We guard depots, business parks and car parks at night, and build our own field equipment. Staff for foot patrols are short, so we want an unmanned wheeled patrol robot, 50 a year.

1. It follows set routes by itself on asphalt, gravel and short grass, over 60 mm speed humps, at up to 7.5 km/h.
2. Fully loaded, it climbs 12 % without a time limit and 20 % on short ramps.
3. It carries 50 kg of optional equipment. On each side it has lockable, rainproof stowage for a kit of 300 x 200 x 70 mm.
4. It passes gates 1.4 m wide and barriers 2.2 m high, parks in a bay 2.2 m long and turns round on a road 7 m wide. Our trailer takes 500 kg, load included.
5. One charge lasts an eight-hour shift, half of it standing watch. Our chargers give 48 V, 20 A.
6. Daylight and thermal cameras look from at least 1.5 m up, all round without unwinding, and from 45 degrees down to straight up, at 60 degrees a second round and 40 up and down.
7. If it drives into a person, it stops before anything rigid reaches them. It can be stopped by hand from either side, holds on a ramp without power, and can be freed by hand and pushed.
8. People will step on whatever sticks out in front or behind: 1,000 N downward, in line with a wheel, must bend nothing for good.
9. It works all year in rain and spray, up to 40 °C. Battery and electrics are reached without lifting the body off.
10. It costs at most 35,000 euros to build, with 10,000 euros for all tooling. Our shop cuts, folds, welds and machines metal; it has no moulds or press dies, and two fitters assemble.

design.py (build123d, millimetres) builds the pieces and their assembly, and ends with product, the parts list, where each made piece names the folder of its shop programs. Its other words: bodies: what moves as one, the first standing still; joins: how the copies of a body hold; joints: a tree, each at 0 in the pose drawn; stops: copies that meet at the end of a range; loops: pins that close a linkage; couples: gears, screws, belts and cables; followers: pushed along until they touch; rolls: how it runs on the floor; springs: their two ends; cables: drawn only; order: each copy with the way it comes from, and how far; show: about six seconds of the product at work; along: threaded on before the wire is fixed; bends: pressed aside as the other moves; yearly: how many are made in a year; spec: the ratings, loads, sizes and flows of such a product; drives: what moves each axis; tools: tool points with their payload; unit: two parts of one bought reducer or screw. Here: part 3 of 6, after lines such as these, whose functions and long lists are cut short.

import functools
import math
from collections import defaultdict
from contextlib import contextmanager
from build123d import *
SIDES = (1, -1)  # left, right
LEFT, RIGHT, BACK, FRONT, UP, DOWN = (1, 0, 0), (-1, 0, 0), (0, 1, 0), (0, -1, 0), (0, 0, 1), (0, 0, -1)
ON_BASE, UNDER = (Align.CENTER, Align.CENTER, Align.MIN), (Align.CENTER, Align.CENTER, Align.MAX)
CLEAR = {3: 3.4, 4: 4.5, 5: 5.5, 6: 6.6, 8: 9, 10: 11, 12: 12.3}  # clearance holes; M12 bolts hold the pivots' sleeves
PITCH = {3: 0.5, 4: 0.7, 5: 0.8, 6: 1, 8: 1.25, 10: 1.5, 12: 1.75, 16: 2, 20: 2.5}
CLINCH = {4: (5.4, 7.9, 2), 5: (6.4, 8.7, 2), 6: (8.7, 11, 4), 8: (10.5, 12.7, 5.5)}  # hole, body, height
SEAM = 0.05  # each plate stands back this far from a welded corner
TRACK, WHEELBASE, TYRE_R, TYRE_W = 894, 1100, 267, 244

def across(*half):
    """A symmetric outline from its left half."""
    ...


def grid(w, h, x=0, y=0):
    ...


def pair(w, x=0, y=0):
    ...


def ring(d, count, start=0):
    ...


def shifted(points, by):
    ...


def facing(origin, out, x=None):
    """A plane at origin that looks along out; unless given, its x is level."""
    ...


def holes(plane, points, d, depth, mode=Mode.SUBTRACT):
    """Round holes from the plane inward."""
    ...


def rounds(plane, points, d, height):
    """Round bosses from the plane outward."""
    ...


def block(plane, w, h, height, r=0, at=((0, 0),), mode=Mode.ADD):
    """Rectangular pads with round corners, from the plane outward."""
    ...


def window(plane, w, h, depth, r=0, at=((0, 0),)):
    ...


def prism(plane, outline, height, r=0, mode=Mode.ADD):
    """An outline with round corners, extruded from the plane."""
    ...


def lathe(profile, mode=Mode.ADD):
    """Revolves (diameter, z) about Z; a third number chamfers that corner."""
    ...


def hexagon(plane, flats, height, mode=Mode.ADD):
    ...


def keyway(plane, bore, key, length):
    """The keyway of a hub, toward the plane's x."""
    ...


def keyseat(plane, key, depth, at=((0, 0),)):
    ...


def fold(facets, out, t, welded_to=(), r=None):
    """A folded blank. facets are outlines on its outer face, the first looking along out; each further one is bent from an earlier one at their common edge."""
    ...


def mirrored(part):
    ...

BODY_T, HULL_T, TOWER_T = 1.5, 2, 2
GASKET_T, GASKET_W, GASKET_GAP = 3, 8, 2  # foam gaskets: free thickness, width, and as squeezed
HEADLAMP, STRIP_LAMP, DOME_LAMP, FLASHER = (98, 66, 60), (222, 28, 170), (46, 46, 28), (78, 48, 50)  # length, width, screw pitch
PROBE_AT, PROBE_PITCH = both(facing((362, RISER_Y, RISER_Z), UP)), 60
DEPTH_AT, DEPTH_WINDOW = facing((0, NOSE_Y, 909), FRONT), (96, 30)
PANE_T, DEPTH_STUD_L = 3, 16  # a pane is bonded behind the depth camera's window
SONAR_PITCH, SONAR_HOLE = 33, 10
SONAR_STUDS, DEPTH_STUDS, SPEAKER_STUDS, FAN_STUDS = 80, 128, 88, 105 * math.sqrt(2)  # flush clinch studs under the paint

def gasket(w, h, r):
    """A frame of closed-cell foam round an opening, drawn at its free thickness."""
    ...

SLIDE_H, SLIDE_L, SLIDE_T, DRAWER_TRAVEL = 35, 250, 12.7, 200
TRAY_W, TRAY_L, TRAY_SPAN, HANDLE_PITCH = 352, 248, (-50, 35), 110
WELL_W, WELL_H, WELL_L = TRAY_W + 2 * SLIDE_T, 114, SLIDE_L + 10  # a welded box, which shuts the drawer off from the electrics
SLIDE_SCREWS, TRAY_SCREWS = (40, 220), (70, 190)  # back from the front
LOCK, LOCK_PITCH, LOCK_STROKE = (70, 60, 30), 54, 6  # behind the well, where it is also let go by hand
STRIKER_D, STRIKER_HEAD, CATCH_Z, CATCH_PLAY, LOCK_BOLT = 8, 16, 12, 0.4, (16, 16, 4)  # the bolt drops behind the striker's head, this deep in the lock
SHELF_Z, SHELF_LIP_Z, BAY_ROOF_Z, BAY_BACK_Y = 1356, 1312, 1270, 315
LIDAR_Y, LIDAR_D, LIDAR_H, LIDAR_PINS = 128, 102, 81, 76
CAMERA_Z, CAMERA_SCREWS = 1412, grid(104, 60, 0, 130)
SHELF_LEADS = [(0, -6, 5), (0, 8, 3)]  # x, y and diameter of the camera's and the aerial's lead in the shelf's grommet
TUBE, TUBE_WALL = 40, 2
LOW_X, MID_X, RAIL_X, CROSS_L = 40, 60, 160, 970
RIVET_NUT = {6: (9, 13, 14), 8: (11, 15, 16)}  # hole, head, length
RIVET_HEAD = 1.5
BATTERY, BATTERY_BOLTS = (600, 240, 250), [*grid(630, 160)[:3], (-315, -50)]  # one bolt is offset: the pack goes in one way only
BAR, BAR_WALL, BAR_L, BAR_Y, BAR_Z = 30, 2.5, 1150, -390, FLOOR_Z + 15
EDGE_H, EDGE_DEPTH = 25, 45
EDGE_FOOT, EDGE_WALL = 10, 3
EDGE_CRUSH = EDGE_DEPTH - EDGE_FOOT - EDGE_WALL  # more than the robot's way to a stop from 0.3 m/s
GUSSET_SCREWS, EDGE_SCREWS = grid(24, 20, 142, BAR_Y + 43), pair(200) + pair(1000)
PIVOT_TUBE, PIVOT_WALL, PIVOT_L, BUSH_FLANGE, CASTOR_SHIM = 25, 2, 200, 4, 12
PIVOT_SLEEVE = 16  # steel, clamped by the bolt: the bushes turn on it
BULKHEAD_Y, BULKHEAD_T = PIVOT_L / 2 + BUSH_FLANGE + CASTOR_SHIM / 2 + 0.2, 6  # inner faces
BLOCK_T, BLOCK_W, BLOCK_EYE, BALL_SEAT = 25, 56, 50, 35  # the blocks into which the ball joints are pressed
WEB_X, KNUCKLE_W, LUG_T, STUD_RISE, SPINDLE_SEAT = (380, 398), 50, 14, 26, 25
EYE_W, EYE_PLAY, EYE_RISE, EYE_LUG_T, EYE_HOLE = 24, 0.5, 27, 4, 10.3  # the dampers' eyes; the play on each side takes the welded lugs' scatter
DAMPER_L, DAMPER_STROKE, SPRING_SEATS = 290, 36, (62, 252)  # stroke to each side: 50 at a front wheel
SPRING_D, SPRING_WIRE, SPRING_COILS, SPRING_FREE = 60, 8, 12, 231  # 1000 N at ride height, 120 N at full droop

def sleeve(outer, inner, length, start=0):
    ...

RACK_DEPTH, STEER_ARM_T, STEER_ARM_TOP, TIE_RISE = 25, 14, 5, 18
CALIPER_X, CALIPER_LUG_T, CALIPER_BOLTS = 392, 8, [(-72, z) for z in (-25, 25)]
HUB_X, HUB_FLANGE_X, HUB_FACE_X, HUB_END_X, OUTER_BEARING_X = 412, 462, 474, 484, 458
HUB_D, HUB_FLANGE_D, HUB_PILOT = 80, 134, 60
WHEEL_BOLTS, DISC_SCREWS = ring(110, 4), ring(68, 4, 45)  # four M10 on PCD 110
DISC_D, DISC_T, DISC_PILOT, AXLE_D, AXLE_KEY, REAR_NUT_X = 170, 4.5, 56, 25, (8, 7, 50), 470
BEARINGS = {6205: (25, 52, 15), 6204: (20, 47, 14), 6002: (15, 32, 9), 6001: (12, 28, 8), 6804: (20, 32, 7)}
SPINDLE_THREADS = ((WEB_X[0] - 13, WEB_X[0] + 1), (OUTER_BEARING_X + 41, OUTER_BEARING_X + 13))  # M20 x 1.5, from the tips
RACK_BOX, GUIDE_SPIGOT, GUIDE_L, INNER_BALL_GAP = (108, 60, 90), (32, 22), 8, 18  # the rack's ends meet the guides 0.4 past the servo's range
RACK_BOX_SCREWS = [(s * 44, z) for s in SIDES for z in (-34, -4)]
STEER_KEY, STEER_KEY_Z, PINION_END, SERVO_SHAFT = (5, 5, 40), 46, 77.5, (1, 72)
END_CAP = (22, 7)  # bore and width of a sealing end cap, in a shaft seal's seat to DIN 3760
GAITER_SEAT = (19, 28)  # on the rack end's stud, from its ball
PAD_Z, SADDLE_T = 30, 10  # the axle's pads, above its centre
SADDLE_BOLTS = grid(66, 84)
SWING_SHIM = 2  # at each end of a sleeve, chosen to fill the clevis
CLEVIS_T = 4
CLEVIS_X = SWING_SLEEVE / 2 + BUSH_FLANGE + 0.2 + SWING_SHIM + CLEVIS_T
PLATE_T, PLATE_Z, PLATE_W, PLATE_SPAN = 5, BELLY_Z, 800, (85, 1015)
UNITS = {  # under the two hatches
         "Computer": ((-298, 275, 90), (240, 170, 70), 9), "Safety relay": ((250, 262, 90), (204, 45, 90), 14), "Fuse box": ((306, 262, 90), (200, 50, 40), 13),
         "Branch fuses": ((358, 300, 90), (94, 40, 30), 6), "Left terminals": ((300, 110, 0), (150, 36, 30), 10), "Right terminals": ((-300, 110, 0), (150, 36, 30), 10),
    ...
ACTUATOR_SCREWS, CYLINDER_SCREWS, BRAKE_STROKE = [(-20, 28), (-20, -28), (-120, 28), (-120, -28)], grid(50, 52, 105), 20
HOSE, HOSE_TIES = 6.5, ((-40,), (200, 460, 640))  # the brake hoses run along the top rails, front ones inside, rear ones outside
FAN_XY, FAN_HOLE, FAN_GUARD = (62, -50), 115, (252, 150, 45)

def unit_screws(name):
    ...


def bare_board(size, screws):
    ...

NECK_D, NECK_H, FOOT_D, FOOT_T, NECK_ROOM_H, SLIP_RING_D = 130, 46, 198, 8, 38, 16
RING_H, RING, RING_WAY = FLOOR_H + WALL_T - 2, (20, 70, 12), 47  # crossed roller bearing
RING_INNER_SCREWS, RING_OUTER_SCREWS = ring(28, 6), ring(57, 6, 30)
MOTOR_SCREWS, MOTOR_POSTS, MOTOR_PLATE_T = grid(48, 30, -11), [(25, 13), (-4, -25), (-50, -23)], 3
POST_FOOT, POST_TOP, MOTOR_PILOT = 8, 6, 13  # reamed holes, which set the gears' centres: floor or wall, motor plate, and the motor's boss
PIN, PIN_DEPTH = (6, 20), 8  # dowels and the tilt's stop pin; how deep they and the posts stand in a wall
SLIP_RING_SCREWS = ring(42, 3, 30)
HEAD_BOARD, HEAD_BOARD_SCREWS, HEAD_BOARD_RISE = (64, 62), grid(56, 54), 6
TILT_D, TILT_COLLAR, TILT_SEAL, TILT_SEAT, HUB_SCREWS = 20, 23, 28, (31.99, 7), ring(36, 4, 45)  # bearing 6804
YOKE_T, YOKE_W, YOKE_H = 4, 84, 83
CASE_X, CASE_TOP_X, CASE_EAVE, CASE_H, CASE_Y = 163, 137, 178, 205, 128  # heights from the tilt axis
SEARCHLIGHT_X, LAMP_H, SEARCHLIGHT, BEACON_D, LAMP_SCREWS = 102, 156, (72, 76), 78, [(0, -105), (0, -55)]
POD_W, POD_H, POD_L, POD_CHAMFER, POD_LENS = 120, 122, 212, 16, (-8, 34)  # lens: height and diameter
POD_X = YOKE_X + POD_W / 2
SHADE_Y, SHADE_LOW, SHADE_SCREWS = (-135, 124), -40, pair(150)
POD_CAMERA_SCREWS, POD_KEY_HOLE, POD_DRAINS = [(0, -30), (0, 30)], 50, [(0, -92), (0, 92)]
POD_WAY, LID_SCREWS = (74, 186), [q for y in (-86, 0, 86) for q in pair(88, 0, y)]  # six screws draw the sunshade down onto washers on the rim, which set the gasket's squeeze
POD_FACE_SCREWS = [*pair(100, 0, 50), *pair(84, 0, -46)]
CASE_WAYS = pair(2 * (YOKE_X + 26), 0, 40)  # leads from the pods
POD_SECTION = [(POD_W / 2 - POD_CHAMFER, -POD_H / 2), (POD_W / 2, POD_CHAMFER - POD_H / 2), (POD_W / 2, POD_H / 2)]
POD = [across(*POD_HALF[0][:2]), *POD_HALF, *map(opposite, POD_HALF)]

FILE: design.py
POD_END = across(*[(x, -POD_L / 2, z) for x, z in POD_SECTION])


def make_pod():
    """The left one; turned end for end it is the right one."""
    inner, outer = facing((-POD_W / 2, 0, 0), RIGHT), facing((POD_W / 2, 0, 0), LEFT)
    with BuildPart() as p:
        fold(POD, DOWN, TOWER_T, [POD_END, [(x, -y, z) for x, y, z in POD_END]])
        holes(inner, HUB_SCREWS, CLEAR[5], TOWER_T)
        holes(inner, [(0, 0)], 16, TOWER_T)
        holes(outer, [(0, 0)], POD_KEY_HOLE, TOWER_T)  # for the key; plugged, behind the sunshade
        holes(outer, SHADE_SCREWS, CLINCH[4][0], TOWER_T)
        holes(facing((0, 0, -POD_H / 2), DOWN), POD_CAMERA_SCREWS, CLEAR[4], TOWER_T)
        holes(facing((0, 0, -POD_H / 2), DOWN), POD_DRAINS, 12, TOWER_T)
    return p.part


def make_pod_back():
    with BuildPart() as p:
        fold([POD_END], FRONT, TOWER_T, POD)
    return p.part


def make_pod_front():
    with BuildPart() as p:
        fold([POD_END], FRONT, TOWER_T, POD)
        holes(Plane.XZ.offset(POD_L / 2), [(0, POD_LENS[0])], POD_LENS[1], TOWER_T)
        holes(Plane.XZ.offset(POD_L / 2), POD_FACE_SCREWS, CLINCH[4][0], TOWER_T)
    return p.part


def make_pod_face():
    face = Plane.XZ.offset(POD_L / 2)
    with BuildPart() as p:
        prism(face, [(x, z) for x, _, z in POD_END], TOWER_T, 2)
        holes(face, [(0, POD_LENS[0])], POD_LENS[1], -TOWER_T)
        holes(face, POD_FACE_SCREWS, CLEAR[4], -TOWER_T)
    return p.part


def make_pod_rim():
    """Welded in flush with the pod's top, as the gasket's land."""
    w, length = POD_W - 2 * (TOWER_T + SEAM), POD_L - 2 * (TOWER_T + SEAM)
    with BuildPart() as p:
        block(Plane.XY, w, length, -TOWER_T)
        window(Plane.XY, *POD_WAY, TOWER_T, 3)
        holes(Plane.XY, LID_SCREWS, CLINCH[4][0], TOWER_T)
    return p.part


def make_pod_gasket():
    return gasket(POD_W - 6 - 2 * GASKET_W, POD_L - 6 - 2 * GASKET_W, 2)


def make_pod_plug():
    """Flush with the pod's outer face, which lies on z = 0."""
    with BuildPart() as p:
        lathe([(0, 0), (POD_KEY_HOLE + 0.4, 0, 0.5), (POD_KEY_HOLE + 0.4, -TOWER_T), (POD_KEY_HOLE + 8, -TOWER_T), (POD_KEY_HOLE + 8, -2 * TOWER_T), (0, -2 * TOWER_T)])
    return p.part


@functools.cache
def make_sunshade_left():
    x, top, (front, rear) = POD_W / 2 + TOWER_T, POD_H / 2 + 2 * TOWER_T, SHADE_Y
    roof = [(x, front, top), (x, rear, top), (-POD_W / 2 + 1, rear, top), (-POD_W / 2 + 1, front, top)]
    with BuildPart() as p:
        fold([roof, roof[:2] + [(x, rear, SHADE_LOW), (x, front + 40, SHADE_LOW), (x, front, SHADE_LOW + 50)]], UP, TOWER_T)
        window(Plane.YZ.offset(x), CLEAR[4], CLEAR[4] + 2, TOWER_T, CLEAR[4] / 2, SHADE_SCREWS)
        holes(Plane.XY.offset(top), LID_SCREWS, CLEAR[4], TOWER_T)
        holes(Plane.XY.offset(top), [(CASE_WAYS[1][0] - POD_X, CASE_WAYS[1][1])], 12, TOWER_T)
    return p.part


def make_sunshade_right():
    return mirrored(make_sunshade_left())


def make_head_board():
    return bare_board(HEAD_BOARD, HEAD_BOARD_SCREWS)


# ---------------------------------------------------------------- standard parts
CAP = {3: (5.5, 2.5), 4: (7, 3), 5: (8.5, 4), 6: (10, 5), 8: (13, 6)}  # head, key
BUTTON = {4: (7.6, 2.2, 2.5), 5: (9.5, 2.75, 3), 6: (10.5, 3.3, 4), 8: (14, 4.4, 5)}  # head, height, key
FLATS = {4: 7, 8: 13, 10: 16, 12: 18, 16: 24, 20: 30}
NUT_H = {4: 3.2, 10: 8.4, 12: 10.8, 20: 18}


def shank(m, length):
    return [(0, -length), (m, -length, min(0.12 * m, 0.6)), (m, 0)]


def make_cap_screw(m, length):
    with BuildPart() as p:
        lathe([*shank(m, length), (CAP[m][0], 0), (CAP[m][0], m, 0.1 * m), (0, m)])
        hexagon(Plane.XY.offset(m), CAP[m][1], -0.55 * m, Mode.SUBTRACT)
    return p.part


def make_button_screw(m, length):
    d, h, key = BUTTON[m]
    with BuildPart() as p:
        lathe([*shank(m, length), (d, 0), (d, 0.15 * h), (0.9 * d, 0.42 * h), (0.7 * d, 0.75 * h), (0.42 * d, h), (0, h)])
        hexagon(Plane.XY.offset(h), key, -0.6 * h, Mode.SUBTRACT)
    return p.part


def make_bolt(m, length):
    with BuildPart() as p:
        lathe([*shank(m, length), (0, 0)])
        hexagon(Plane.XY, FLATS[m], {10: 6.4, 12: 7.5}[m])
    return p.part


def make_body_screw():
    with BuildPart() as p:
        add(Pos(0, 0, 2) * make_cap_screw(8, 18))
        rounds(Plane.XY, [(0, 0)], 24, 2)
    return p.part


def make_pin():
    with BuildPart() as p:
        lathe([(0, 0), (PIN[0], 0, 0.5), (PIN[0], PIN[1], 0.5), (0, PIN[1])])
    return p.part


END_CAP_T, END_CAP_GRIP = 1, 0.4  # wall, and the oversize of its ribbed rubber rim


def make_end_cap():  # its rim is drawn smooth
    """A rubber-covered steel cup; its closed face lies on z = 0."""
    d, w = END_CAP[0] + END_CAP_GRIP, END_CAP[1]
    with BuildPart() as p:
        lathe([(0, 0), (d, 0, 0.3), (d, -w, 0.5), (d - 2 * END_CAP_T, -w), (d - 2 * END_CAP_T, -END_CAP_T), (0, -END_CAP_T)])
    return p.part


def make_castor_spacer():
    with BuildPart() as p:
        lathe([(CLEAR[12], 0, 0.5), (24, 0, 1), (24, CASTOR_SHIM, 1), (CLEAR[12], CASTOR_SHIM, 0.5)])
    return p.part


def make_set_screw(m, length):
    with BuildPart() as p:
        lathe([*shank(m, length), (0, 0)])
        hexagon(Plane.XY, m / 2, -0.4 * length, Mode.SUBTRACT)
    return p.part


def make_nut(m, height, flats=None):
    with BuildPart() as p:
        hexagon(Plane.XY, flats or FLATS[m], height)
        holes(Plane.XY.offset(height), [(0, 0)], m, height)
    return p.part


def make_lock_nut(m):
    with BuildPart() as p:
        add(make_nut(m, NUT_H[m]))
        lathe([(m, NUT_H[m]), (0.94 * FLATS[m], NUT_H[m]), (0.8 * FLATS[m], NUT_H[m] + 0.3 * m), (m, NUT_H[m] + 0.3 * m)])
    return p.part


def make_clinch_nut(m):
    hole, d, h = CLINCH[m]
    with BuildPart() as p:
        lathe([(m, -0.9), (hole, -0.9), (hole, 0), (d, 0), (d, h), (m, h)])
    return p.part


def make_rivet_nut(m):
    hole, head, length = RIVET_NUT[m]
    with BuildPart() as p:
        lathe([(m, -length), (hole, -length), (hole, 0), (head, 0), (head, RIVET_HEAD), (m + 1.2, RIVET_HEAD), (m + 1.2, -length / 2), (m, -length / 2)])
    return p.part


def make_clinch_stud(length=10):
    with BuildPart() as p:
        lathe([(0, 0), (4, 0), (4, length, 0.48), (0, length)])
    return p.part


def ring_split(number):
    d, outer, _ = BEARINGS[number]
    return d + 0.32 * (outer - d)


def make_inner_ring(number):
    bore, _, w = BEARINGS[number]
    with BuildPart() as p:
        lathe([(bore, 0, 0.3), (ring_split(number), 0), (ring_split(number), w), (bore, w, 0.3)])
    return p.part


def make_outer_ring(number):
    _, d, w = BEARINGS[number]
    with BuildPart() as p:
        lathe([(ring_split(number) + 0.6, 0), (d, 0, 0.3), (d, w, 0.3), (ring_split(number) + 0.6, w)])
    return p.part


def make_key(size):
    """Stands on z = 0, along x."""
    with BuildPart() as p:
        block(Plane.XY, size[2], size[0], size[1], size[0] / 2)
    return p.part


def make_pivot_bush():
    bore = PIVOT_TUBE - 2 * PIVOT_WALL
    with BuildPart() as p:
        lathe([(PIVOT_SLEEVE + 0.1, -22), (bore + 0.4, -22, 1), (bore + 0.4, 0), (PIVOT_TUBE, 0), (PIVOT_TUBE, BUSH_FLANGE), (PIVOT_SLEEVE + 0.1, BUSH_FLANGE)])
    return p.part


def grommet(bore, hole, rim, wall):
    with BuildPart() as p:
        lathe([(bore, -2), (rim, -2), (rim, 0), (hole, 0), (hole, wall), (rim, wall), (rim, wall + 2), (bore, wall + 2)])
    return p.part


def make_gland(leads, hole=50, rim=56, wall=PLATE_T):
    with BuildPart() as p:
        add(grommet(0, hole, rim, wall))
        for x, y, d in leads:
            holes(Plane.XY.offset(wall + 2), [(x, y)], d, wall + 4)
    return p.part


GROMMETS = {"Lead grommet": 3, "Small grommet": 5, "Hose grommet": HOSE}  # each grips what it passes
DRAIN_BORE = 4  # a drain plug's rubber flap, which lets water out and no spray in, is left off


def make_small_grommet(bore):
    """Its lower lip is a cone, which leads it into the hole."""
    with BuildPart() as p:
        lathe([(bore, -2), (11, -2), (13.4, 0), (12, 0), (12, TOWER_T), (15, TOWER_T), (15, TOWER_T + 2), (bore, TOWER_T + 2)])
    return p.part


def make_shelf_grommet():
    return make_gland(SHELF_LEADS, 30, 34, TOWER_T)


def make_hose_tie():
    """Round a top rail and the hose on its +x side."""
    loop = lambda a, x: [(-a, -a), (a, -a), (x, -3), (x, 3), (a, a), (-a, a)]
    with BuildPart() as p:
        prism(Plane.XY.offset(-3.8), loop(TUBE / 2 + 1.5, TUBE / 2 + HOSE + 1.9), 7.6, 5.4)
        prism(Plane.XY.offset(-3.8), loop(TUBE / 2, TUBE / 2 + HOSE + 0.3), 7.6, 3.9, Mode.SUBTRACT)
    return p.part


def make_proximity_switch(m, length):
    """Its face lies on z = 0."""
    with BuildPart() as p:
        rounds(Plane.XY, [(0, 0)], m, -length)
    return p.part

def make_tube_plug():  # its barbed ribs are left off
    inner = BAR - 2 * BAR_WALL
    with BuildPart() as p:
        block(Plane.XY, BAR, BAR, 4, 2 * BAR_WALL)
        block(Plane.XY, inner + 0.04, inner + 0.04, -12, BAR_WALL + 0.02)
        window(facing((0, 0, -12), DOWN), inner - 4, inner - 4, 12, 1)
    return p.part


# ---------------------------------------------------------------- bought units: running gear
RIM_R, RIM_HALF, RIM_LIP_R, TREAD_DEPTH, TREAD_BLOCKS = 127, 98, 134, 7, 52  # 10 inch rim
TREAD_ROWS = [((-13, 267), (13, 267)), ((18, 266.5), (44, 264)), ((49, 263), (74, 257)), ((79, 255), (99, 244), (112, 227))]  # (z, radius) across each row of blocks


def make_tyre():
    lowered = lambda q: (q[0] * (1 - TREAD_DEPTH / 260), q[1] - TREAD_DEPTH * (1 - (q[0] / 150) ** 2))
    flipped = lambda run: [(-z, r) for z, r in run[::-1]]
    rows = [*map(flipped, TREAD_ROWS[:0:-1]), *map(list, TREAD_ROWS)]
    crown = [q for row in rows for q in (lowered(row[0]), *row, lowered(row[-1]))][1:-1]
    wall = [(RIM_HALF, RIM_R), (RIM_HALF, RIM_LIP_R + 1), (TYRE_W / 2, 190), TREAD_ROWS[-1][-1]]
    lining = [(RIM_HALF - 10, RIM_R), (TYRE_W / 2 - 10, 185), (88, 236), (0, TYRE_R - 16)]
    rz = lambda run: [(r, z) for z, r in run]
    with BuildPart() as p:
        with BuildSketch(Plane.XZ):
            with BuildLine():
                Polyline(*rz(crown))
                for side in (lambda run: rz(run), lambda run: rz(flipped(run))):
                    ThreePointArc(*side(wall[1:]))
                    Polyline(*side([lining[0], *wall[:2]]))
                    ThreePointArc(*side(lining[:3]))
                ThreePointArc(*rz([lining[2], lining[3], (-lining[2][0], lining[2][1])]))
            make_face()
        revolve(axis=Axis.Z)
        grooves = []
        for k, row in enumerate(rows):
            run = [(row[0][0] - 2, row[0][1]), *row[1:-1], (row[-1][0] + 2, row[-1][1])]
            with BuildSketch(Plane.XZ, mode=Mode.PRIVATE) as s:
                Polygon(*rz([(z, r - TREAD_DEPTH + 1.5) for z, r in run] + [(z, r + 5) for z, r in run[::-1]]), align=None)
            groove = revolve(s.sketch, Axis.Z, 1.6, mode=Mode.PRIVATE)
            grooves += [Rot(0, 0, (n + 0.2 + k % 2 / 2) * 360 / TREAD_BLOCKS) * groove for n in range(TREAD_BLOCKS)]
        add(grooves, mode=Mode.SUBTRACT)
    return p.part


RIM_PAD, RIM_PAD_T = HUB_FACE_X - TRACK / 2, 16


def make_rim():
    lip, inner = RIM_HALF + 5, RIM_R - 4
    with BuildPart() as p:
        lathe([(2 * r, z) for r, z in ((inner, -lip), (RIM_LIP_R, -lip), (RIM_LIP_R, -RIM_HALF), (RIM_R, -RIM_HALF), (RIM_R, RIM_HALF), (RIM_LIP_R, RIM_HALF), (RIM_LIP_R, lip), (inner + 3, lip), (inner, lip - 12))])
        lathe([(HUB_PILOT, RIM_PAD), (140, RIM_PAD), (140, RIM_PAD + RIM_PAD_T), (72, RIM_PAD + RIM_PAD_T), (68, 86, 3), (0, 86), (0, 82), (HUB_PILOT, 82)])
        with BuildSketch(Plane.XZ, mode=Mode.PRIVATE) as s:
            Polygon((31, RIM_PAD + 8), (66, RIM_PAD + 8), (inner + 1, 74), (inner + 1, 96), (80, 94), (31, 83), align=None)
        spoke = extrude(s.sketch, amount=5.5, both=True, mode=Mode.PRIVATE)
        add([Rot(0, 0, 60 * k) * Pos(0, y, 0) * spoke for k in range(6) for y in (-13, 13)])
        holes(Plane.XY.offset(82), [(0, 0)], HUB_PILOT, 82 - RIM_PAD)
        holes(Plane.XY.offset(lip), WHEEL_BOLTS, 25, lip - RIM_PAD - RIM_PAD_T)
        holes(Plane.XY.offset(lip), WHEEL_BOLTS, CLEAR[10], lip)
    return p.part


BALL_JOINT, TRACK_ROD_END = (22, 12, STUD_RISE, 31), (18, 10, TIE_RISE, 28)  # ball, stud's thread, rise to the seat, stud's length
ROD_END_SHANK = (12, 52)  # thread and reach


def make_ball_socket():
    """The track rod end's: the ball is at the origin, the shank points to -x and the stud to +z."""
    ball, (m, reach) = TRACK_ROD_END[0], ROD_END_SHANK
    with BuildPart() as p:
        lathe([(0, -0.65 * ball), (1.6 * ball, -0.65 * ball, 2), (1.6 * ball, 0.22 * ball, 1), (0, 0.22 * ball)])
        rounds(facing((-0.62 * ball, 0, 0), RIGHT), [(0, 0)], m, reach - 0.62 * ball)
        Sphere(ball / 2 + 0.04, mode=Mode.SUBTRACT)
    return p.part


def make_ball_housing():  # its boot is left off
    """Pressed into a wishbone's block; the load seats its flange."""
    ball, flange = BALL_JOINT[0], BLOCK_T / 2
    with BuildPart() as p:
        lathe([(0, -0.65 * ball), (BALL_SEAT + 0.06, -0.65 * ball, 1), (BALL_SEAT + 0.06, flange), (BALL_SEAT + 6, flange), (BALL_SEAT + 6, flange + 2.5), (32, flange + 2.5), (26, 0.22 * ball), (0, 0.22 * ball)])
        Sphere(ball / 2 + 0.04, mode=Mode.SUBTRACT)
    return p.part


def make_ball_stud(size):
    ball, m, rise, length = size
    with BuildPart() as p:
        Sphere(ball / 2)
        lathe([(0, 0), (ball / 2, 0), (ball / 2, rise - 6), (m + 7, rise - 3), (m + 7, rise), (m, rise), (m, rise + length, 0.6), (0, rise + length)])
    return p.part


def make_rack_end_socket():
    with BuildPart() as p:
        lathe([(0, -INNER_BALL_GAP - 15), (12, -INNER_BALL_GAP - 15, 0.6), (12, -INNER_BALL_GAP), (29, -INNER_BALL_GAP, 1), (29, 3, 2), (0, 3)])
        Sphere(10.04, mode=Mode.SUBTRACT)
    return p.part


def make_rack_end_stud():
    with BuildPart() as p:
        Sphere(10)
        lathe([(0, 0), (10, 0), (10, GAITER_SEAT[0] - 2), (12, GAITER_SEAT[0]), (12, 52, 0.6), (0, 52)])
    return p.part


PISTON_Z, PISTON_T, DAMPER_TUBE = 110, 14, (36, 170)


def damper_eye(z):
    rounds(facing((0, EYE_W / 2, z), BACK), [(0, 0)], 28, -EYE_W)
    holes(facing((0, EYE_W / 2, z), BACK), [(0, 0)], 10.1, EYE_W)


def make_damper_tube():
    """Its eye is at the origin, across y."""
    (d, top), seat, reach = DAMPER_TUBE, SPRING_SEATS[0], DAMPER_STROKE + PISTON_T / 2
    with BuildPart() as p:
        lathe([(0, 9), (18, 9), (18, 24), (d, 34), (d, seat - 8), (SPRING_D + 4, seat - 6), (SPRING_D + 4, seat), (42, seat), (42, seat + 8), (d, seat + 8), (d, top, 2),
               (12.1, top), (12.1, PISTON_Z + reach), (30.1, PISTON_Z + reach), (30.1, PISTON_Z - reach), (0, PISTON_Z - reach)])
        damper_eye(0)
    return p.part


def make_damper_rod():
    seat = SPRING_SEATS[1]
    with BuildPart() as p:
        lathe([(0, PISTON_Z - PISTON_T / 2), (30, PISTON_Z - PISTON_T / 2), (30, PISTON_Z + PISTON_T / 2), (12, PISTON_Z + PISTON_T / 2), (12, seat - 40), (30, seat - 36), (34, seat - 8), (42, seat - 8),
               (42, seat), (SPRING_D + 4, seat), (SPRING_D + 4, seat + 4), (18, seat + 10), (18, DAMPER_L - 9), (0, DAMPER_L - 9)])
        damper_eye(DAMPER_L)
    return p.part


def make_coil_spring():
    radius, rise = (SPRING_D - SPRING_WIRE) / 2, SPRING_SEATS[1] - SPRING_SEATS[0] - SPRING_WIRE
    with BuildPart() as p:
        with BuildLine() as path:
            coil = Helix(rise / SPRING_COILS, rise, radius, center=(0, 0, SPRING_SEATS[0] + SPRING_WIRE / 2))
        with BuildSketch(Plane(coil @ 0, z_dir=coil % 0)):
            Circle(SPRING_WIRE / 2)
        sweep(path=path.line, is_frenet=True)
    return p.part


def make_caliper():
    """On the wheel's axis; z = 0 is its mounting face."""
    slot = HUB_X - DISC_T - CALIPER_X
    with BuildPart() as p:
        prism(Plane.XY, [(-56, -36), (-56, 36), (-92, 38), (-106, 20), (-106, -20), (-92, -38)], 42, 6)
        rounds(Plane.XY.offset(42), [(-78, 0)], 38, 8)
        holes(Plane.XY.offset(slot + DISC_T + 0.5), [(0, 0)], DISC_D + 4, DISC_T + 1)
        holes(Plane.XY, CALIPER_BOLTS, 8, -14)
        rounds(Plane.XY, [(-96, 0)], 12, -10)  # hose union
    return p.part


MOTOR_RISE, DRIVE_RATIO, MOTOR_D, MOTOR_X, MOTOR_L = 160, 40, 140, 45, 185
MOTOR_BOLTS, BRAKE_BOLTS = ring(166, 4, 45), ring(112, 3, 90)
MOTOR_KEY, MOTOR_KEYS_Z = (6, 6, 22), ((19, -17), (20, MOTOR_L + 15))  # diameter and middle, at the transaxle and at the brake
LOCK_AT, RELEASE_PIVOT, RELEASE_L, RELEASE_SWING = (-20, 95), (76, 0, 34), 130, 15  # the differential lock's solenoid, and the brake's hand lever
RELEASE_SWITCH, RELEASE_SWITCH_X, SWITCH_EAR_T = (12, 50), 110, 4  # it sees the lever only while that lies home
RELEASE_SWITCH_Z = RELEASE_PIVOT[2] - 9.5


def make_transaxle():
    """Along z; the motor stands above it, on +y."""
    with BuildPart() as p:
        with BuildSketch(Plane.XY.offset(-MOTOR_X)):
            Circle(98)
            with Locations((0, MOTOR_RISE / 2)):
                Rectangle(140, MOTOR_RISE)
            with Locations((0, MOTOR_RISE)):
                RectangleRounded(144, 144, 14)
        extrude(amount=2 * MOTOR_X)
        lathe([(0, -396), (50, -396), (50, -110), (96, -MOTOR_X), (96, MOTOR_X), (50, 110), (50, 396), (0, 396)])
        rounds(Plane.XY.offset(-MOTOR_X), [LOCK_AT], 40, -50)
        for s in SIDES:
            block(Plane((0, PAD_Z, s * RAIL_X), UP, BACK), 96, 114, -10, 8)
            holes(Plane((0, PAD_Z, s * RAIL_X), UP, BACK), SADDLE_BOLTS, CLEAR[10], 10)
            lug = Plane.XY.offset(s * (CALIPER_X - CALIPER_LUG_T / 2) + CALIPER_LUG_T / 2)
            prism(lug, [(0, -24), (0, 24), (-55, 38), (-85, 38), (-85, -38), (-55, -38)], -CALIPER_LUG_T)
            holes(lug, CALIPER_BOLTS, CLEAR[8], CALIPER_LUG_T)
        holes(Plane.XY.offset(396), [(0, 0)], 30.1, 792)
        holes(Plane.XY.offset(32), [(0, 0)], 186, 64)
        holes(Plane.XY.offset(-8), [(0, MOTOR_RISE)], 138, 22)
        holes(Plane.XY.offset(-8), [(0, 90)], 60, 22)
        holes(Plane.XY.offset(MOTOR_X), [(0, MOTOR_RISE)], 30.1, MOTOR_X + 10)
        holes(Plane.XY.offset(MOTOR_X), shifted(MOTOR_BOLTS, (0, MOTOR_RISE)), 8, 18)
    return p.part


def half_shaft(crown):
    """With its side of the differential."""
    with BuildPart() as p:
        lathe([(0, 0.1), (70, 0.1), *crown, (70, 31.8), (30, 31.8), (30, HUB_X), (24.98, HUB_X), (24.98, REAR_NUT_X - 2), (20, REAR_NUT_X - 2), (20, REAR_NUT_X + 27, 1), (0, REAR_NUT_X + 27)])
        keyseat(Plane((12.5, 0, HUB_X + 28), UP, LEFT), AXLE_KEY, 4)
    return p.part


def make_half_shaft_left():
    return half_shaft([])


def make_half_shaft_right():
    return half_shaft([(70, 12), (183.6, 12), (183.6, 26), (70, 26)])


def make_input_shaft():
    with BuildPart() as p:
        lathe([(0, -29.8), (60, -29.8), (60, -26), (136, -26), (136, -12), (60, -12), (60, -8.2), (30, -8.2), (30, MOTOR_X - 1), (19.02, MOTOR_X - 1), (19.02, 10), (0, 10)])
        keyway(Plane.XY.offset(MOTOR_X - 1), 19, MOTOR_KEY, MOTOR_X - 11)
    return p.part


def make_traction_motor():
    with BuildPart() as p:
        block(Plane.XY, 144, 144, 12, 14)
        lathe([(0, 12), (MOTOR_D, 12), (MOTOR_D, MOTOR_L, 4), (0, MOTOR_L)])
        block(Plane((-MOTOR_D / 2 + 8, 0, 70), UP, RIGHT), 80, 60, 28, 5)  # terminal box
        lathe([(0, 0), (20.1, 0), (20.1, 25), (72, 25), (72, MOTOR_L - 25), (20.1, MOTOR_L - 25), (20.1, MOTOR_L), (0, MOTOR_L)], Mode.SUBTRACT)
        holes(Plane.XY.offset(12), MOTOR_BOLTS, CLEAR[8], 12)
        holes(Plane.XY.offset(MOTOR_L), BRAKE_BOLTS, 6, 14)
    return p.part


def make_traction_rotor():
    with BuildPart() as p:
        lathe([(0, -32), (19, -32, 1), (19, 0), (20, 0), (20, 25.2), (70, 25.2), (70, MOTOR_L - 25.2), (20, MOTOR_L - 25.2), (20, MOTOR_L + 29, 1), (0, MOTOR_L + 29)])
        for d, z in MOTOR_KEYS_Z:
            keyseat(Plane((d / 2, 0, z), UP, LEFT), MOTOR_KEY, 3.5)
    return p.part


def make_parking_brake():
    """Case, armature and springs in one; the lever's lug points rearward, along x."""
    x, _, z = RELEASE_PIVOT
    with BuildPart() as p:
        lathe([(40, 0), (128, 0), (128, 18), (122, 18), (122, 21), (128, 21), (128, 48, 2), (0, 48), (0, 32), (40, 32), (40, 14), (98, 14), (98, 6), (40, 6)])
        block(Plane.XZ.offset(-12), 30, 22, 24, 4, [(x - 5, z)])
        window(Plane.XZ.offset(4.1), 24, 22, 8.2, at=[(x + 2, z)])
        holes(Plane.XZ.offset(12), [(x, z)], 6.1, 24)
        holes(Plane.XY.offset(48), BRAKE_BOLTS, CLEAR[6], 48)
        block(Plane.XY, 70, 24, SWITCH_EAR_T, 4, [(RELEASE_SWITCH_X - 22, 0)])
        holes(Plane.XY.offset(SWITCH_EAR_T), [(RELEASE_SWITCH_X, 0)], CLEAR[RELEASE_SWITCH[0]], SWITCH_EAR_T)
    return p.part


def make_brake_hub():  # with its friction disc
    with BuildPart() as p:
        lathe([(20.02, 2, 0.5), (38, 2), (38, 6.1), (96, 6.1), (96, 13.9), (38, 13.9), (38, 28), (20.02, 28)])
        keyway(Plane.XY.offset(28), 20, MOTOR_KEY, 26)
    return p.part


def make_release_lever():
    """Swung outward until it latches, it lifts the armature; it is reached from behind, under the tail."""
    x, _, z = RELEASE_PIVOT
    with BuildPart() as p:
        block(Plane.XZ.offset(-4), RELEASE_L + 8, 16, 8, 8, [(x + RELEASE_L / 2 - 4, z)])
        rounds(Plane.XZ.offset(-12), [(x, z)], 6, 24)
        with Locations((x + RELEASE_L, 0, z)):
            Sphere(14)
    return p.part


def make_steering_servo():
    """Worm gearbox and motor; its flange lies on z = 0."""
    with BuildPart() as p:
        block(Plane.XY, 108, 92, 8, 8)
        block(Plane.XY, 70, 114, 72, 12, [(0, 17)])
        block(Plane((-35, 41, 41), UP, RIGHT), 60, 60, 128, 6)
        rounds(Plane((-140, 41, 71), LEFT, UP), pair(24), 14, 10)  # power and CAN sockets
        holes(Plane.XY.offset(72), [(0, 0)], 25.1, 72)
        holes(Plane.XY.offset(50), [(0, 0)], 62, 22)
        holes(Plane.XY.offset(8), RACK_BOX_SCREWS, CLEAR[6], 8)
    return p.part


def make_steering_servo_shaft():
    with BuildPart() as p:
        lathe([(14, SERVO_SHAFT[0], 0.4), (25, SERVO_SHAFT[0]), (25, 28.2), (60, 28.2), (60, 49.8), (25, 49.8), (25, SERVO_SHAFT[1]), (14, SERVO_SHAFT[1])])
        keyway(Plane.XY.offset(72), 14, STEER_KEY, 72)
    return p.part


BRAKE_AXIS, BRAKE_PORTS = Plane((0, 0, 26), BACK, LEFT), [(x, 26) for x in (96, 114, 152, 170)]


def make_brake_actuator():
    with BuildPart() as p:
        block(Plane.XY, 130, 70, 5, 4, [(-70, 0)])
        block(Plane.XY, 150, 40, 48, 5, [(-75, 0)])
        rounds(Plane((-150, 0, 66), BACK, LEFT), [(0, 0)], 40, 100)
        holes(BRAKE_AXIS, [(0, 0)], 14.1, 90)
        holes(Plane.XY.offset(5), ACTUATOR_SCREWS, CLEAR[5], 5)
    return p.part


def make_brake_push_rod():
    with BuildPart() as p:
        rounds(BRAKE_AXIS.offset(-90), [(0, 0)], 14, 130)
    return p.part


def make_master_cylinder():
    with BuildPart() as p:
        block(Plane.XY, 66, 66, 5, 4, [(105, 0)])
        block(Plane.XY, 120, 32, 44, 5, [(125, 0)])
        rounds(Plane.XZ.offset(16), BRAKE_PORTS, 12, 8)
        block(Plane.XY.offset(44), 70, 36, 40, 8, [(135, 0)])  # reservoir
        rounds(Plane.XY.offset(84), [(135, 0)], 28, 8)
        holes(BRAKE_AXIS.offset(65), [(0, 0)], 19.1, -100)
        holes(Plane.XY.offset(5), CYLINDER_SCREWS, CLEAR[5], 5)
    return p.part


def make_master_piston():
    with BuildPart() as p:
        rounds(BRAKE_AXIS.offset(40), [(0, 0)], 19.05, 105)
    return p.part


def make_contact_edge():
    """Along x; its back lies on z = 0. Its ends are capped, and a small hole in each cap vents it."""
    end, hollow = Plane.YZ.offset(BAR_L / 2), [(0, EDGE_FOOT + EDGE_CRUSH / 2)]
    with BuildPart() as p:
        with BuildSketch(end) as s:
            with Locations((0, EDGE_DEPTH / 2)):
                Rectangle(EDGE_H, EDGE_DEPTH)
            fillet(s.vertices().group_by(Axis.Y)[-1], 12)
        extrude(amount=-BAR_L)
        window(end.offset(-EDGE_WALL), EDGE_H - 2 * EDGE_WALL, EDGE_CRUSH, BAR_L - 2 * EDGE_WALL, EDGE_H / 2, hollow)
        holes(end, hollow, 2, BAR_L)
        holes(Plane.XY, EDGE_SCREWS, 5, -9)
    return p.part


# ---------------------------------------------------------------- bought units: electrics
def make_battery():
    length, w, h = BATTERY
    with BuildPart() as p:
        block(Plane.XY, length + 54, w - 40, 4, 6)
        block(Plane.XY, length, w, h, 10)
        rounds(Plane.XY.offset(h), [(-60, 0), (60, 0), (0, -70), (0, 70)], 22, 18)  # poles, signal and charging sockets
        prism(Plane.XY.offset(h / 2), [(length / 2 + x, y) for x, y in ((-20, -68), (52, -68), (52, 68), (-20, 68))], 16, 12)  # handle
        window(Plane.XY.offset(h / 2 + 16), 36, 112, 16, 4, [(length / 2 + 18, 0)])
        holes(Plane.XY.offset(4), BATTERY_BOLTS, CLEAR[6], 4)
    return p.part


def sockets_of(name):
    length, w, _ = UNITS[name][1]
    count = UNITS[name][2]
    return [((k - (count - 1) / 2) * (length - 10) / count, 0) for k in range(count)]


def make_unit(name):
    """A cased unit on two feet, with its sockets on the lid."""
    length, w, h = UNITS[name][1]
    with BuildPart() as p:
        block(Plane.XY, length + 28, min(w, 40), 3, 3)
        block(Plane.XY, length, w, h, 4)
        block(Plane.XY.offset(h), 13, 15, 8, 2, sockets_of(name))
        if w >= 100:
            block(Plane.XY.offset(h), length - 20, 2.5, 8, at=[(0, s * y) for s in SIDES for y in range(18, w // 2 - 4, 9)])  # fins
        holes(Plane.XY.offset(3), unit_screws(name), CLEAR[5], 3)
    return p.part


def lamp_threads(size):
    holes(Plane.XY, pair(size[2]), 4, -6.5)


def make_headlamp():
    with BuildPart() as p:
        block(Plane.XY, *HEADLAMP[:2], 10, 24)
        chamfer(p.edges().group_by(Axis.Z)[-1], 2.5)
        window(Plane.XY.offset(10), 80, 50, 1.5, 17)
        window(Plane.XY.offset(10), 12, 2, 1.5, at=[(s * 45, y) for s in SIDES for y in (-8, 0, 8)])  # grooves in the bezel's ends
        lamp_threads(HEADLAMP)
    return p.part


def lens(w, h, z, height, r):
    with BuildPart() as p:
        block(Plane.XY.offset(z), w, h, height, r)
        fillet(p.edges().group_by(Axis.Z)[-1], min(height * 0.6, r * 0.8))
    return p.part


def make_headlamp_lens():
    return lens(66, 38, 8.5, 4, 12)


def make_strip_lamp():
    with BuildPart() as p:
        add(lens(*STRIP_LAMP[:2], 0, 11, STRIP_LAMP[1] / 2))
        lamp_threads(STRIP_LAMP)
    return p.part


def make_dome_base():
    with BuildPart() as p:
        Cylinder(DOME_LAMP[0] / 2, 10, align=ON_BASE)
        lamp_threads(DOME_LAMP)
        holes(Plane.XY.offset(10), [(0, 0)], DOME_LAMP[0] - 4, 2)
    return p.part


def make_dome():
    with BuildPart() as p:
        rounds(Plane.XY.offset(10), [(0, 0)], DOME_LAMP[0], 30)
        fillet(p.edges().group_by(Axis.Z)[-1], 20)
        rounds(Plane.XY.offset(10), [(0, 0)], DOME_LAMP[0] - 4, -2)
    return p.part


def make_flasher_base():
    with BuildPart() as p:
        block(Plane.XY, *FLASHER[:2], 15, 4)
        lamp_threads(FLASHER)
    return p.part


def make_flasher_pad():
    """The rubber rim that seals its foot."""
    with BuildPart() as p:
        block(Plane.XY, FLASHER[0] + 4, FLASHER[1] + 6, 3, 6)
        window(Plane.XY.offset(3), *FLASHER[:2], 3, 4)
    return p.part


def make_flasher_lens():
    with BuildPart() as p:
        add(lens(FLASHER[0] - 2, FLASHER[1] - 2, 15, 12, 6))
        window(Plane.XY.offset(27), 1.5, FLASHER[1], 1, at=[(x, 0) for x in (-18, 0, 18)])
    return p.part


def make_probe():
    """A stack of eight louvres on a round foot."""
    louvres = [q for k in range(8) for q in ((84, 46 + 14 * k), (114, 40 + 14 * k), (114, 43 + 14 * k), (104, 51 + 14 * k), (84, 53 + 14 * k))]
    with BuildPart() as p:
        lathe([(0, 0), (90, 0), (90, 38), (84, 40), *louvres[:-1], (100, 160, 3), (0, 160)])
        lamp_threads((0, 0, PROBE_PITCH))
    return p.part


def make_gnss_aerial():
    with BuildPart() as p:
        block(Plane.XY, 43, 43, 21, 4)
        chamfer(p.edges().group_by(Axis.Z)[-1], 2)
        lamp_threads(DOME_LAMP)
    return p.part


def make_nose_camera():
    with BuildPart() as p:
        block(Plane.XY, 96, 84, 22, 16)
        lathe([(0, 22), (62, 22), (62, 40, 3), (46, 40), (46, 62, 2), (38, 62), (36, 60), (0, 61)])
        lamp_threads(DOME_LAMP)
    return p.part


# Units that sit behind a panel on two studs: z = 0 is the panel's inner face
def ears(pitch):
    block(Plane.XY, pitch + 14, 14, -3, 7)
    holes(Plane.XY, pair(pitch), CLEAR[4], 3)


def make_sonar():
    with BuildPart() as p:
        ears(SONAR_STUDS)
        block(Plane.XY, 62, 24, -18, 4)
        rounds(Plane.XY, pair(SONAR_PITCH), SONAR_HOLE - 0.4, 1)
    return p.part


def make_depth_camera():
    with BuildPart() as p:
        ears(DEPTH_STUDS)
        block(Plane.XY, 108, 38, -26, 16)
        holes(Plane.XY, [(-30, 3), (-8, 3), (10, 3), (32, 3)], 10, 1)
    return p.part


def make_depth_pane():
    with BuildPart() as p:
        block(Plane.XY, DEPTH_WINDOW[0] + 2 * GASKET_W, DEPTH_WINDOW[1] + 2 * GASKET_W, -PANE_T, 3)
    return p.part


def make_speaker():
    with BuildPart() as p:
        ears(SPEAKER_STUDS)
        lathe([(0, -8), (16, -10), (54, 0), (68, 0), (68, -8), (42, -20), (42, -32), (0, -32)])
    return p.part


def make_fan():
    with BuildPart() as p:
        block(Plane.XY.rotated((0, 0, 45)), 120, 120, -3, 6)
        rounds(Plane.XY, [(0, 0)], 119, -25)
        holes(Plane.XY, [(0, 0)], FAN_HOLE, 25)
        holes(Plane.XY, ring(FAN_STUDS, 4), 4.3, 3)
        block(Plane.XY.offset(-25), 117, 6, 3)
        for d in range(56, 110, 15):  # finger guard
            lathe([(d, -25), (d + 4, -25), (d + 4, -23), (d, -23)])
        lathe([(0, -25), (44, -25), (44, -21), (8, -21), (8, -8), (0, -8)])
    return p.part


def make_fan_rotor():
    with BuildPart() as p:
        lathe([(8.1, -20.8), (44, -20.8), (44, -3, 2), (0, -3), (0, -7.8), (8.1, -7.8)])
        with Locations(*[Rot(0, 0, 360 * k / 7) * Pos(37, 0, -12) * Rot(35, 0, 0) for k in range(7)]):
            Box(34, 24, 1.5)
    return p.part


def make_microphones():
    with BuildPart() as p:
        block(Plane.XY, 124, 18, -10, 3)
    return p.part


# Units that sit in one round hole: thread, depth behind the panel, profile in front of it
PANEL_UNITS = {"Call button": (22, 30, [(38, 0), (38, 4, 1.5), (28, 4), (28, 6, 1), (0, 6)]),
               "Reset button": (16, 30, [(22, 0), (22, 10, 1), (17, 10), (17, 18, 2), (0, 18)]),
               "Stop button": (16, 40, [(21, 0), (21, 12), (15, 12), (15, 18), (30, 18), (30, 25, 3), (0, 27)]),
               "Aerial": (8, 12, [(14, 0), (14, 8), (10, 10), (10, 30), (8, 34), (7, 106, 2), (0, 106)]),
               "Tail camera": (22, 28, [(34, 0), (32, 12, 2), (16, 12), (15, 10), (0, 11)]),
               "Charging socket": (22, 24, [(36, 0), (36, 6), (32, 6), (32, 20, 2), (0, 20)]),
               "Isolator": (22, 50, [(48, 0), (48, 8, 2), (24, 8), (24, 30, 2), (0, 30)])}


def make_panel_unit(name):
    m, depth, front = PANEL_UNITS[name]
    with BuildPart() as p:
        lathe([(0, -depth), (m, -depth, 0.6), (m, 0), *front])
    return p.part


def make_handle():
    with BuildPart() as p:
        with BuildLine(Plane.XZ) as path:
            FilletPolyline(*across((HANDLE_PITCH / 2, 0), (HANDLE_PITCH / 2, 34)), radius=12)
        with BuildSketch():
            with Locations((HANDLE_PITCH / 2, 0)):
                Circle(5)
        sweep(path=path.line)
        rounds(Plane.XY, pair(HANDLE_PITCH), 20, 10)  # feet
        lamp_threads((0, 0, HANDLE_PITCH))
    return p.part


def make_slide_rail():
    """In the drawer's frame, left of the tray."""
    x = TRAY_W / 2 + SLIDE_T
    with BuildPart() as p:
        block(Plane.XY.offset(-BODY_T - 1), SLIDE_T - 1, SLIDE_H, -SLIDE_L, at=[(x - (SLIDE_T - 1) / 2, 0)])
        window(Plane.XY.offset(-BODY_T - 1), 7, SLIDE_H - 6, SLIDE_L - 3, at=[(x - 8.2, 0)])
        holes(Plane((x, 0, 0), DOWN, LEFT), [(z, 0) for z in SLIDE_SCREWS], 4, 4.7)
    return p.part


def make_slide_runner():
    with BuildPart() as p:
        block(Plane.XY.offset(-BODY_T - 1), 7.9, SLIDE_H - 6.2, 3 - SLIDE_L, at=[(TRAY_W / 2 + 3.95, 0)])
        holes(Plane((TRAY_W / 2, 0, 0), DOWN, LEFT), [(z, 0) for z in TRAY_SCREWS], 4, -6)
    return p.part


BOLT_Y = (STRIKER_D + LOCK_BOLT[1]) / 2 + 0.5


def make_drawer_lock():
    """Its mouth lies on z = 0."""
    w, length, t = LOCK_BOLT
    with BuildPart() as p:
        block(Plane.XY, *LOCK, 4)
        holes(Plane.XY, [(0, 0)], STRIKER_HEAD + 3, 4 - LOCK[2])
        window(Plane.XY.offset(CATCH_Z + 0.05), w + 0.1, length + LOCK_STROKE, t + 0.1, at=[(0, BOLT_Y + LOCK_STROKE / 2)])
        lamp_threads((0, 0, LOCK_PITCH))
    return p.part


def make_lock_bolt():
    with BuildPart() as p:
        block(Plane.XY.offset(CATCH_Z), *LOCK_BOLT[:2], -LOCK_BOLT[2], at=[(0, BOLT_Y)])
    return p.part


STRIKER_THREAD = (TRAY_L - WELL_L - 10, 0)


def make_striker():
    """In the lock's frame. Its cone lifts the bolt, and its two nuts set the seal's squeeze."""
    start, neck = STRIKER_THREAD[0], CATCH_Z + CATCH_PLAY
    with BuildPart() as p:
        lathe([(0, start), (STRIKER_D, start, 0.6), (STRIKER_D, neck), (STRIKER_HEAD, neck), (STRIKER_HEAD, neck + 2), (6, neck + 11), (0, neck + 11)])
    return p.part


LIDAR_BANDS = (17, 62)  # the window's lower and upper edge


def make_lidar_base():
    with BuildPart() as p:
        lathe([(0, 0), (LIDAR_D, 0, 1), (LIDAR_D, LIDAR_BANDS[0]), (12, LIDAR_BANDS[0]), (12, 45), (0, 45)])
        rounds(Plane.XY, pair(LIDAR_PINS), 4, -3)
        rounds(facing((0, LIDAR_D / 2 - 2, 9), BACK), [(0, 0)], 12, 14)
        holes(Plane.XY, [(0, 0)], 6, -10)
    return p.part


def make_lidar_window():
    return sleeve(LIDAR_D - 2, LIDAR_D - 7, LIDAR_BANDS[1] - LIDAR_BANDS[0], LIDAR_BANDS[0])


def make_lidar_cap():
    with BuildPart() as p:
        lathe([(0, LIDAR_BANDS[1]), (LIDAR_D, LIDAR_BANDS[1]), (LIDAR_D, LIDAR_H, 2), (0, LIDAR_H)])
    return p.part


def make_lidar_rotor():
    with BuildPart() as p:
        lathe([(12.06, LIDAR_BANDS[0] + 0.2), (86, LIDAR_BANDS[0] + 0.2), (86, LIDAR_BANDS[1] - 0.2), (12.06, LIDAR_BANDS[1] - 0.2)])
        holes(facing((0, -43, 40), FRONT), pair(32), 26, 10)
    return p.part


CAMERA_AT, CAMERA_W, CAMERA_L, CAMERA_LAMPS = facing((0, 76, CAMERA_Z), FRONT), 84, 200, grid(46, 46)


def make_tower_camera():
    """Looks along z from z = 0; y is up."""
    foot = Plane((0, SHELF_Z - CAMERA_Z, CAMERA_AT.origin.Y), LEFT, BACK)
    with BuildPart() as p:
        block(Plane.XY, CAMERA_W, CAMERA_W + 4, -CAMERA_L, 22)
        window(Plane.XY, CAMERA_W - 12, CAMERA_W - 8, 3, 16)
        with BuildSketch(Plane.XY.offset(22)):  # visor
            RectangleRounded(CAMERA_W + 10, CAMERA_W + 14, 27)
            RectangleRounded(CAMERA_W - 1, CAMERA_W + 3, 21.5, mode=Mode.SUBTRACT)
            with Locations((0, -28)):
                Rectangle(120, 100, mode=Mode.SUBTRACT)
        extrude(amount=-CAMERA_L + 20)
        block(foot, 120, 78, 4, 6, [(0, 130)])
        block(foot, 50, 70, 14, 6, [(0, 130)])
        holes(foot.offset(4), CAMERA_SCREWS, CLEAR[5], 4)
    return p.part


def make_tower_camera_optics():
    with BuildPart() as p:
        lathe([(0, -3), (34, -3), (34, 0, 1), (22, 0), (20, -1), (0, -0.5)])
    return p.part


def make_camera_lamp():
    return lens(16, 16, -3, 3, 8)


def make_ring_outer():
    with BuildPart() as p:
        lathe([(41.7, 0), (RING[1], 0, 0.5), (RING[1], RING[2], 0.5), (41.7, RING[2])])
        holes(Plane.XY.offset(RING[2]), RING_OUTER_SCREWS, CLEAR[3], RING[2])
        holes(Plane.XY.offset(RING[2]), RING_OUTER_SCREWS, 6.5, 3.3)
    return p.part


def make_ring_inner():
    with BuildPart() as p:
        lathe([(RING[0], 0, 0.5), (41.5, 0), (41.5, RING[2]), (RING[0], RING[2], 0.5)])
        holes(Plane.XY.offset(RING[2]), RING_INNER_SCREWS, 3, RING[2])
    return p.part


def make_gear_motor():
    """Its face lies on z = 0; the motor with its encoder points to -x."""
    with BuildPart() as p:
        block(Plane.XY, 58, 40, -33, 3, [(-11, 0)])
        rounds(Plane((-40, 0, -16.5), UP, RIGHT), [(0, 0)], 31.5, 52)
        rounds(Plane.XY, [(0, 0)], MOTOR_PILOT - 0.02, 2.5)
        holes(Plane.XY.offset(2.5), [(0, 0)], 8.1, 35.5)
        holes(Plane.XY, MOTOR_SCREWS, 4, 6)
    return p.part


def make_gear_motor_shaft():
    with BuildPart() as p:
        lathe([(0, -33), (7.98, -33), (7.98, 15, 0.4), (0, 15)])
        window(Plane.XY.offset(15), 8, 8, 12, at=[(7, 0)])
    return p.part


def make_slip_ring():  # its rotor is drawn in one with the case
    flange = -HEAD_BOARD_RISE
    with BuildPart() as p:
        lathe([(0, -10), (21, -10), (21, flange - 2), (50, flange - 2), (50, flange), (SLIP_RING_D - 0.1, flange), (SLIP_RING_D - 0.1, 18), (9, 18), (9, 30), (0, 30)])
        holes(Plane.XY.offset(flange), SLIP_RING_SCREWS, CLEAR[3], 2)
    return p.part


def case_lamp(w, h, r):
    """Stands on the case's tray, in the head's frame; its face is proud of the front."""
    with BuildPart() as p:
        block(facing((0, -CASE_Y - 3, LAMP_H), FRONT), w, h, -90, r)
        window(facing((0, -CASE_Y - 3, LAMP_H), FRONT), w - 10, h - 10, 3, r - 5)
        block(Plane.XY.offset(YOKE_H + TOWER_T), 30, 72, LAMP_H - YOKE_H - 20, 3, [(0, -80)])
        holes(Plane.XY.offset(YOKE_H + TOWER_T), LAMP_SCREWS, 4, -9)
    return p.part


def make_searchlight():
    return case_lamp(*SEARCHLIGHT, 24)


def make_searchlight_lens():
    face = facing((0, -CASE_Y, LAMP_H), FRONT)
    with BuildPart() as p:
        block(face, SEARCHLIGHT[0] - 10, SEARCHLIGHT[1] - 10, 1, 19)
        rounds(face, [(0, 0), *ring(40, 7, 90)], 16, 2.5)
    return p.part


def make_beacon():
    return case_lamp(BEACON_D, BEACON_D, BEACON_D / 2)


def make_beacon_lens():
    with BuildPart() as p:
        rounds(facing((0, -CASE_Y, LAMP_H), FRONT), [(0, 0)], BEACON_D - 10, 2.5)
    return p.part


def make_pod_camera(length):
    """In the pod's frame."""
    floor = Plane.XY.offset(TOWER_T - POD_H / 2)
    with BuildPart() as p:
        block(facing((0, 26 - POD_L / 2, POD_LENS[0]), FRONT), 56, 62, -length, 5)
        rounds(facing((0, 26 - POD_L / 2, POD_LENS[0]), FRONT), [(0, 0)], 46, 20)
        block(floor, 30, 80, 30, 3)
        holes(floor, POD_CAMERA_SCREWS, 4, -9)
    return p.part


def make_pod_window():
    with BuildPart() as p:
        rounds(facing((0, TOWER_T - POD_L / 2, POD_LENS[0]), BACK), [(0, 0)], POD_LENS[1] + 16, 2)
    return p.part


# ---------------------------------------------------------------- list of pieces
BLUE, HULL_BLACK, BLACK, RED, WHITE = "#4a62a0 paint", "#34343a paint", "black paint", "#c8201c paint", "#f0ede4 paint"
DC01, S235, S355, C45, AL5052, AL6061 = "steel DC01", "mild steel S235", "structural steel S355", "steel C45", "aluminium 5052-H32", "aluminium 6061-T6"
PIECES = {}


def made(material, finish, *names):
    for name in names:
        PIECES[name] = {"folder": name.lower().replace(" ", "_"), "material": material, "finish": finish}


def bought(name, sold_as, material, finish, grams, threads=(), **words):
    PIECES[name] = {"bought": sold_as, "material": material, "finish": finish, "grams": grams, **({"threads": list(threads)} if threads else {}), **words}


def xyz(v):
    return [round(c, 4) + 0.0 for c in Vector(v)]


def female(plane, points, m, depth, pitch=None, male=False):
    """Threads that run from the plane inward."""
    return [{"male": male, "d": m, "pitch": pitch or PITCH[m], "from": xyz(plane.from_local_coords((*q, 0))), "to": xyz(plane.from_local_coords((*q, -depth)))} for q in points]


def on_axis(m, start, end, male=True, pitch=None):
    return [{"male": male, "d": m, "pitch": pitch or PITCH[m], "from": [0, 0, start], "to": [0, 0, end]}]


def lamp_taps(pitch):
    return female(Plane.XY, pair(pitch), 4, -6.5)


made(DC01, BLUE, "Nose", "Cheek", "Deck", "Front flank left", "Front flank right", "Rear flank left", "Rear flank right", "Tail corner left", "Tail corner right", "Tail",
     "Bonnet", "Bonnet side", "Riser", "Riser inner", "Riser outer", "Drawer frame", "Drawer well", "Well plate", "Drawer front", "Drawer tray", "Nose floor", "Front sill")
made(AL5052, BLUE, "Vent cover left", "Vent cover right", "Tower front", "Tower back", "Tower side", "Tower lid", "Bay side", "Shelf", "Bay back", "Bay front", "Plinth", "Duct", "Hood", "Hood brow", "Hood end",
     "Tower door", "Tower foot")
made(DC01, HULL_BLACK, "Recess", "Recess bezel", "Chin", "Chin wing", "Skirt left", "Skirt right", "Arch liner", "Rear liner")
made(AL5052, "aluminium", "Belly", "Fan guard", "Rain trap")
made("foam", "white foam", "Tower filter", "Chin filter")
made("foam", "black foam", "Hatch gasket", "Door gasket", "Head gasket", "Pod gasket", "Depth gasket")  # closed-cell EPDM
made(AL5052, WHITE, "Hatch", "Rain cap")

made(S235, BLACK, "Floor tube", "Cross tube", "Lower rail", "Middle rail", "Top rail", "Post", "Tie tube", "Horn tube", "Battery tray", "Bulkhead", "Damper lug", "Eye lug", "Clevis",
     "Swing tube", "Swing sleeve", "Saddle", "Mast leg", "Mast foot", "Mast top", "Bumper stay", "Tow eye")
made(S235, RED, "Lower leg", "Upper leg", "Pivot tube", "Joint block", "Lower joint block")
made(S355, BLACK, "Knuckle", "Steering arm", "Arm gusset", "Caliper lug", "Horn cap", "Bumper bar", "Bumper gusset", "Bumper arm left", "Bumper arm right")
made("alloy steel 42CrMo4", "blackened steel", "Spindle", "Steering pinion", "Rack", "Pan wheel", "Tilt wheel", "Head pinion")  # bar bought quenched and tempered
made(C45, "zinc steel", "Front hub", "Rear hub", "Tie rod")
made(C45, "blackened steel", "Bearing spacer", "Pan post", "Tilt post")
made("phosphor bronze", "bronze", "Rack guide")
made("stainless steel 304", "stainless steel", "Tilt shaft")
made("stainless steel 420", "stainless steel", "Brake disc")
made(AL6061, "aluminium", "Skid plate", "Equipment plate", "Rack box", "Motor plate")
made(AL6061, WHITE, "Pedestal", "Head floor", "Head wall", "Head drive wall", "Tilt hub")
made(AL5052, WHITE, "Head cover", "Yoke", "Case hood", "Case front", "Case tray", "Pod", "Pod back", "Pod front", "Pod face", "Pod rim", "Sunshade left", "Sunshade right")
made("FR4", "green", "Vehicle board", "Head board")
PIECES["Spindle"]["threads"] = [t for a, b in SPINDLE_THREADS for t in on_axis(20, a, b, pitch=1.5)]

STEEL, ALLOY, PLASTIC, BLACK_PLASTIC = "steel", "aluminium", "PC", "black plastic"
WHEEL = "wheel with turf tyre 21 x 10-10 on cast rim, 4 x 110"
bought("Tyre", WHEEL, "rubber NR", "#37322b rubber", 6400)
bought("Rim", WHEEL, ALLOY, "aluminium", 3300, inside="black paint")
for label, size, sold, grams, threads in (
        ("Ball joint", BALL_JOINT, f"sealed press-in suspension ball joint, 22 mm ball, for a {BALL_SEAT} mm bore, stud M12", 260, ()),
        ("Track rod end", TRACK_ROD_END, "sealed ball joint, 18 mm ball, shank M12, stud M10", 130, female(facing((-ROD_END_SHANK[1], 0, 0), RIGHT), [(0, 0)], ROD_END_SHANK[0], 34, male=True))):
    bought(f"{label} socket", sold, STEEL, "zinc steel", round(0.7 * grams), threads)
    bought(f"{label} stud", sold, "hardened steel", "zinc steel", round(0.3 * grams), on_axis(size[1], size[2] + size[3], size[2] + 4))
RACK_END = "axial ball joint, 20 mm ball, M12 both ends, with a plain seat for the gaiter"
bought("Rack end socket", RACK_END, STEEL, "zinc steel", 90, on_axis(12, -INNER_BALL_GAP - 15, -INNER_BALL_GAP))
bought("Rack end stud", RACK_END, "hardened steel", "zinc steel", 70, on_axis(12, 52, GAITER_SEAT[1]))
DAMPER = f"coil-over damper, {DAMPER_L} between 10 mm eyes, stroke {2 * DAMPER_STROKE}, spring {SPRING_WIRE} x {SPRING_D} x {SPRING_FREE} free, 25 N/mm"
bought("Damper tube", DAMPER, STEEL, BLACK, 750)
bought("Damper rod", DAMPER, STEEL, "chrome", 420)
bought("Coil spring", DAMPER, "spring steel", RED, 650)
bought("Pivot bush", "polyurethane top-hat bush 16 x 21 x 22", "TPU", BLACK_PLASTIC, 5)
bought("Castor spacer", "spacer sleeve 12.3 x 24 x 12, chosen from a set of 9 to 15 in steps of 0.25", STEEL, "zinc steel", 32)
bought("Swing shim", "shim washer 12.3 x 24 x 2, chosen from a set of 0.25 to 4", STEEL, "zinc steel", 5)
PIVOT_SLEEVES = {"Wishbone sleeve": 2 * BULKHEAD_Y - CASTOR_SHIM, "Swing arm sleeve": 2 * (CLEVIS_X - CLEVIS_T - SWING_SHIM)}
for label, length in PIVOT_SLEEVES.items():
    bought(label, f"spacer sleeve {CLEAR[12]} x {PIVOT_SLEEVE} x {length:g}", STEEL, "zinc steel", round(0.65 * length))
bought("Rack gaiter", "steering rack gaiter 38 to 12, 50 to 140 long, with two ear clips, filled with grease", "rubber CR", "black rubber", 45)
bought("Caliper", "floating hydraulic brake caliper, 28 mm piston, with pads", ALLOY, BLACK, 850, female(Plane.XY, CALIPER_BOLTS, 8, -14))
AXLE = "gearbox 40:1, 600 N m, a transaxle reducer with keyed 19 mm input and a differential whose lock a spring engages and 24 V 0.5 A releases"
bought("Transaxle", AXLE, STEEL, BLACK, 13500, female(Plane.XY.offset(MOTOR_X), shifted(MOTOR_BOLTS, (0, MOTOR_RISE)), 8, 18))
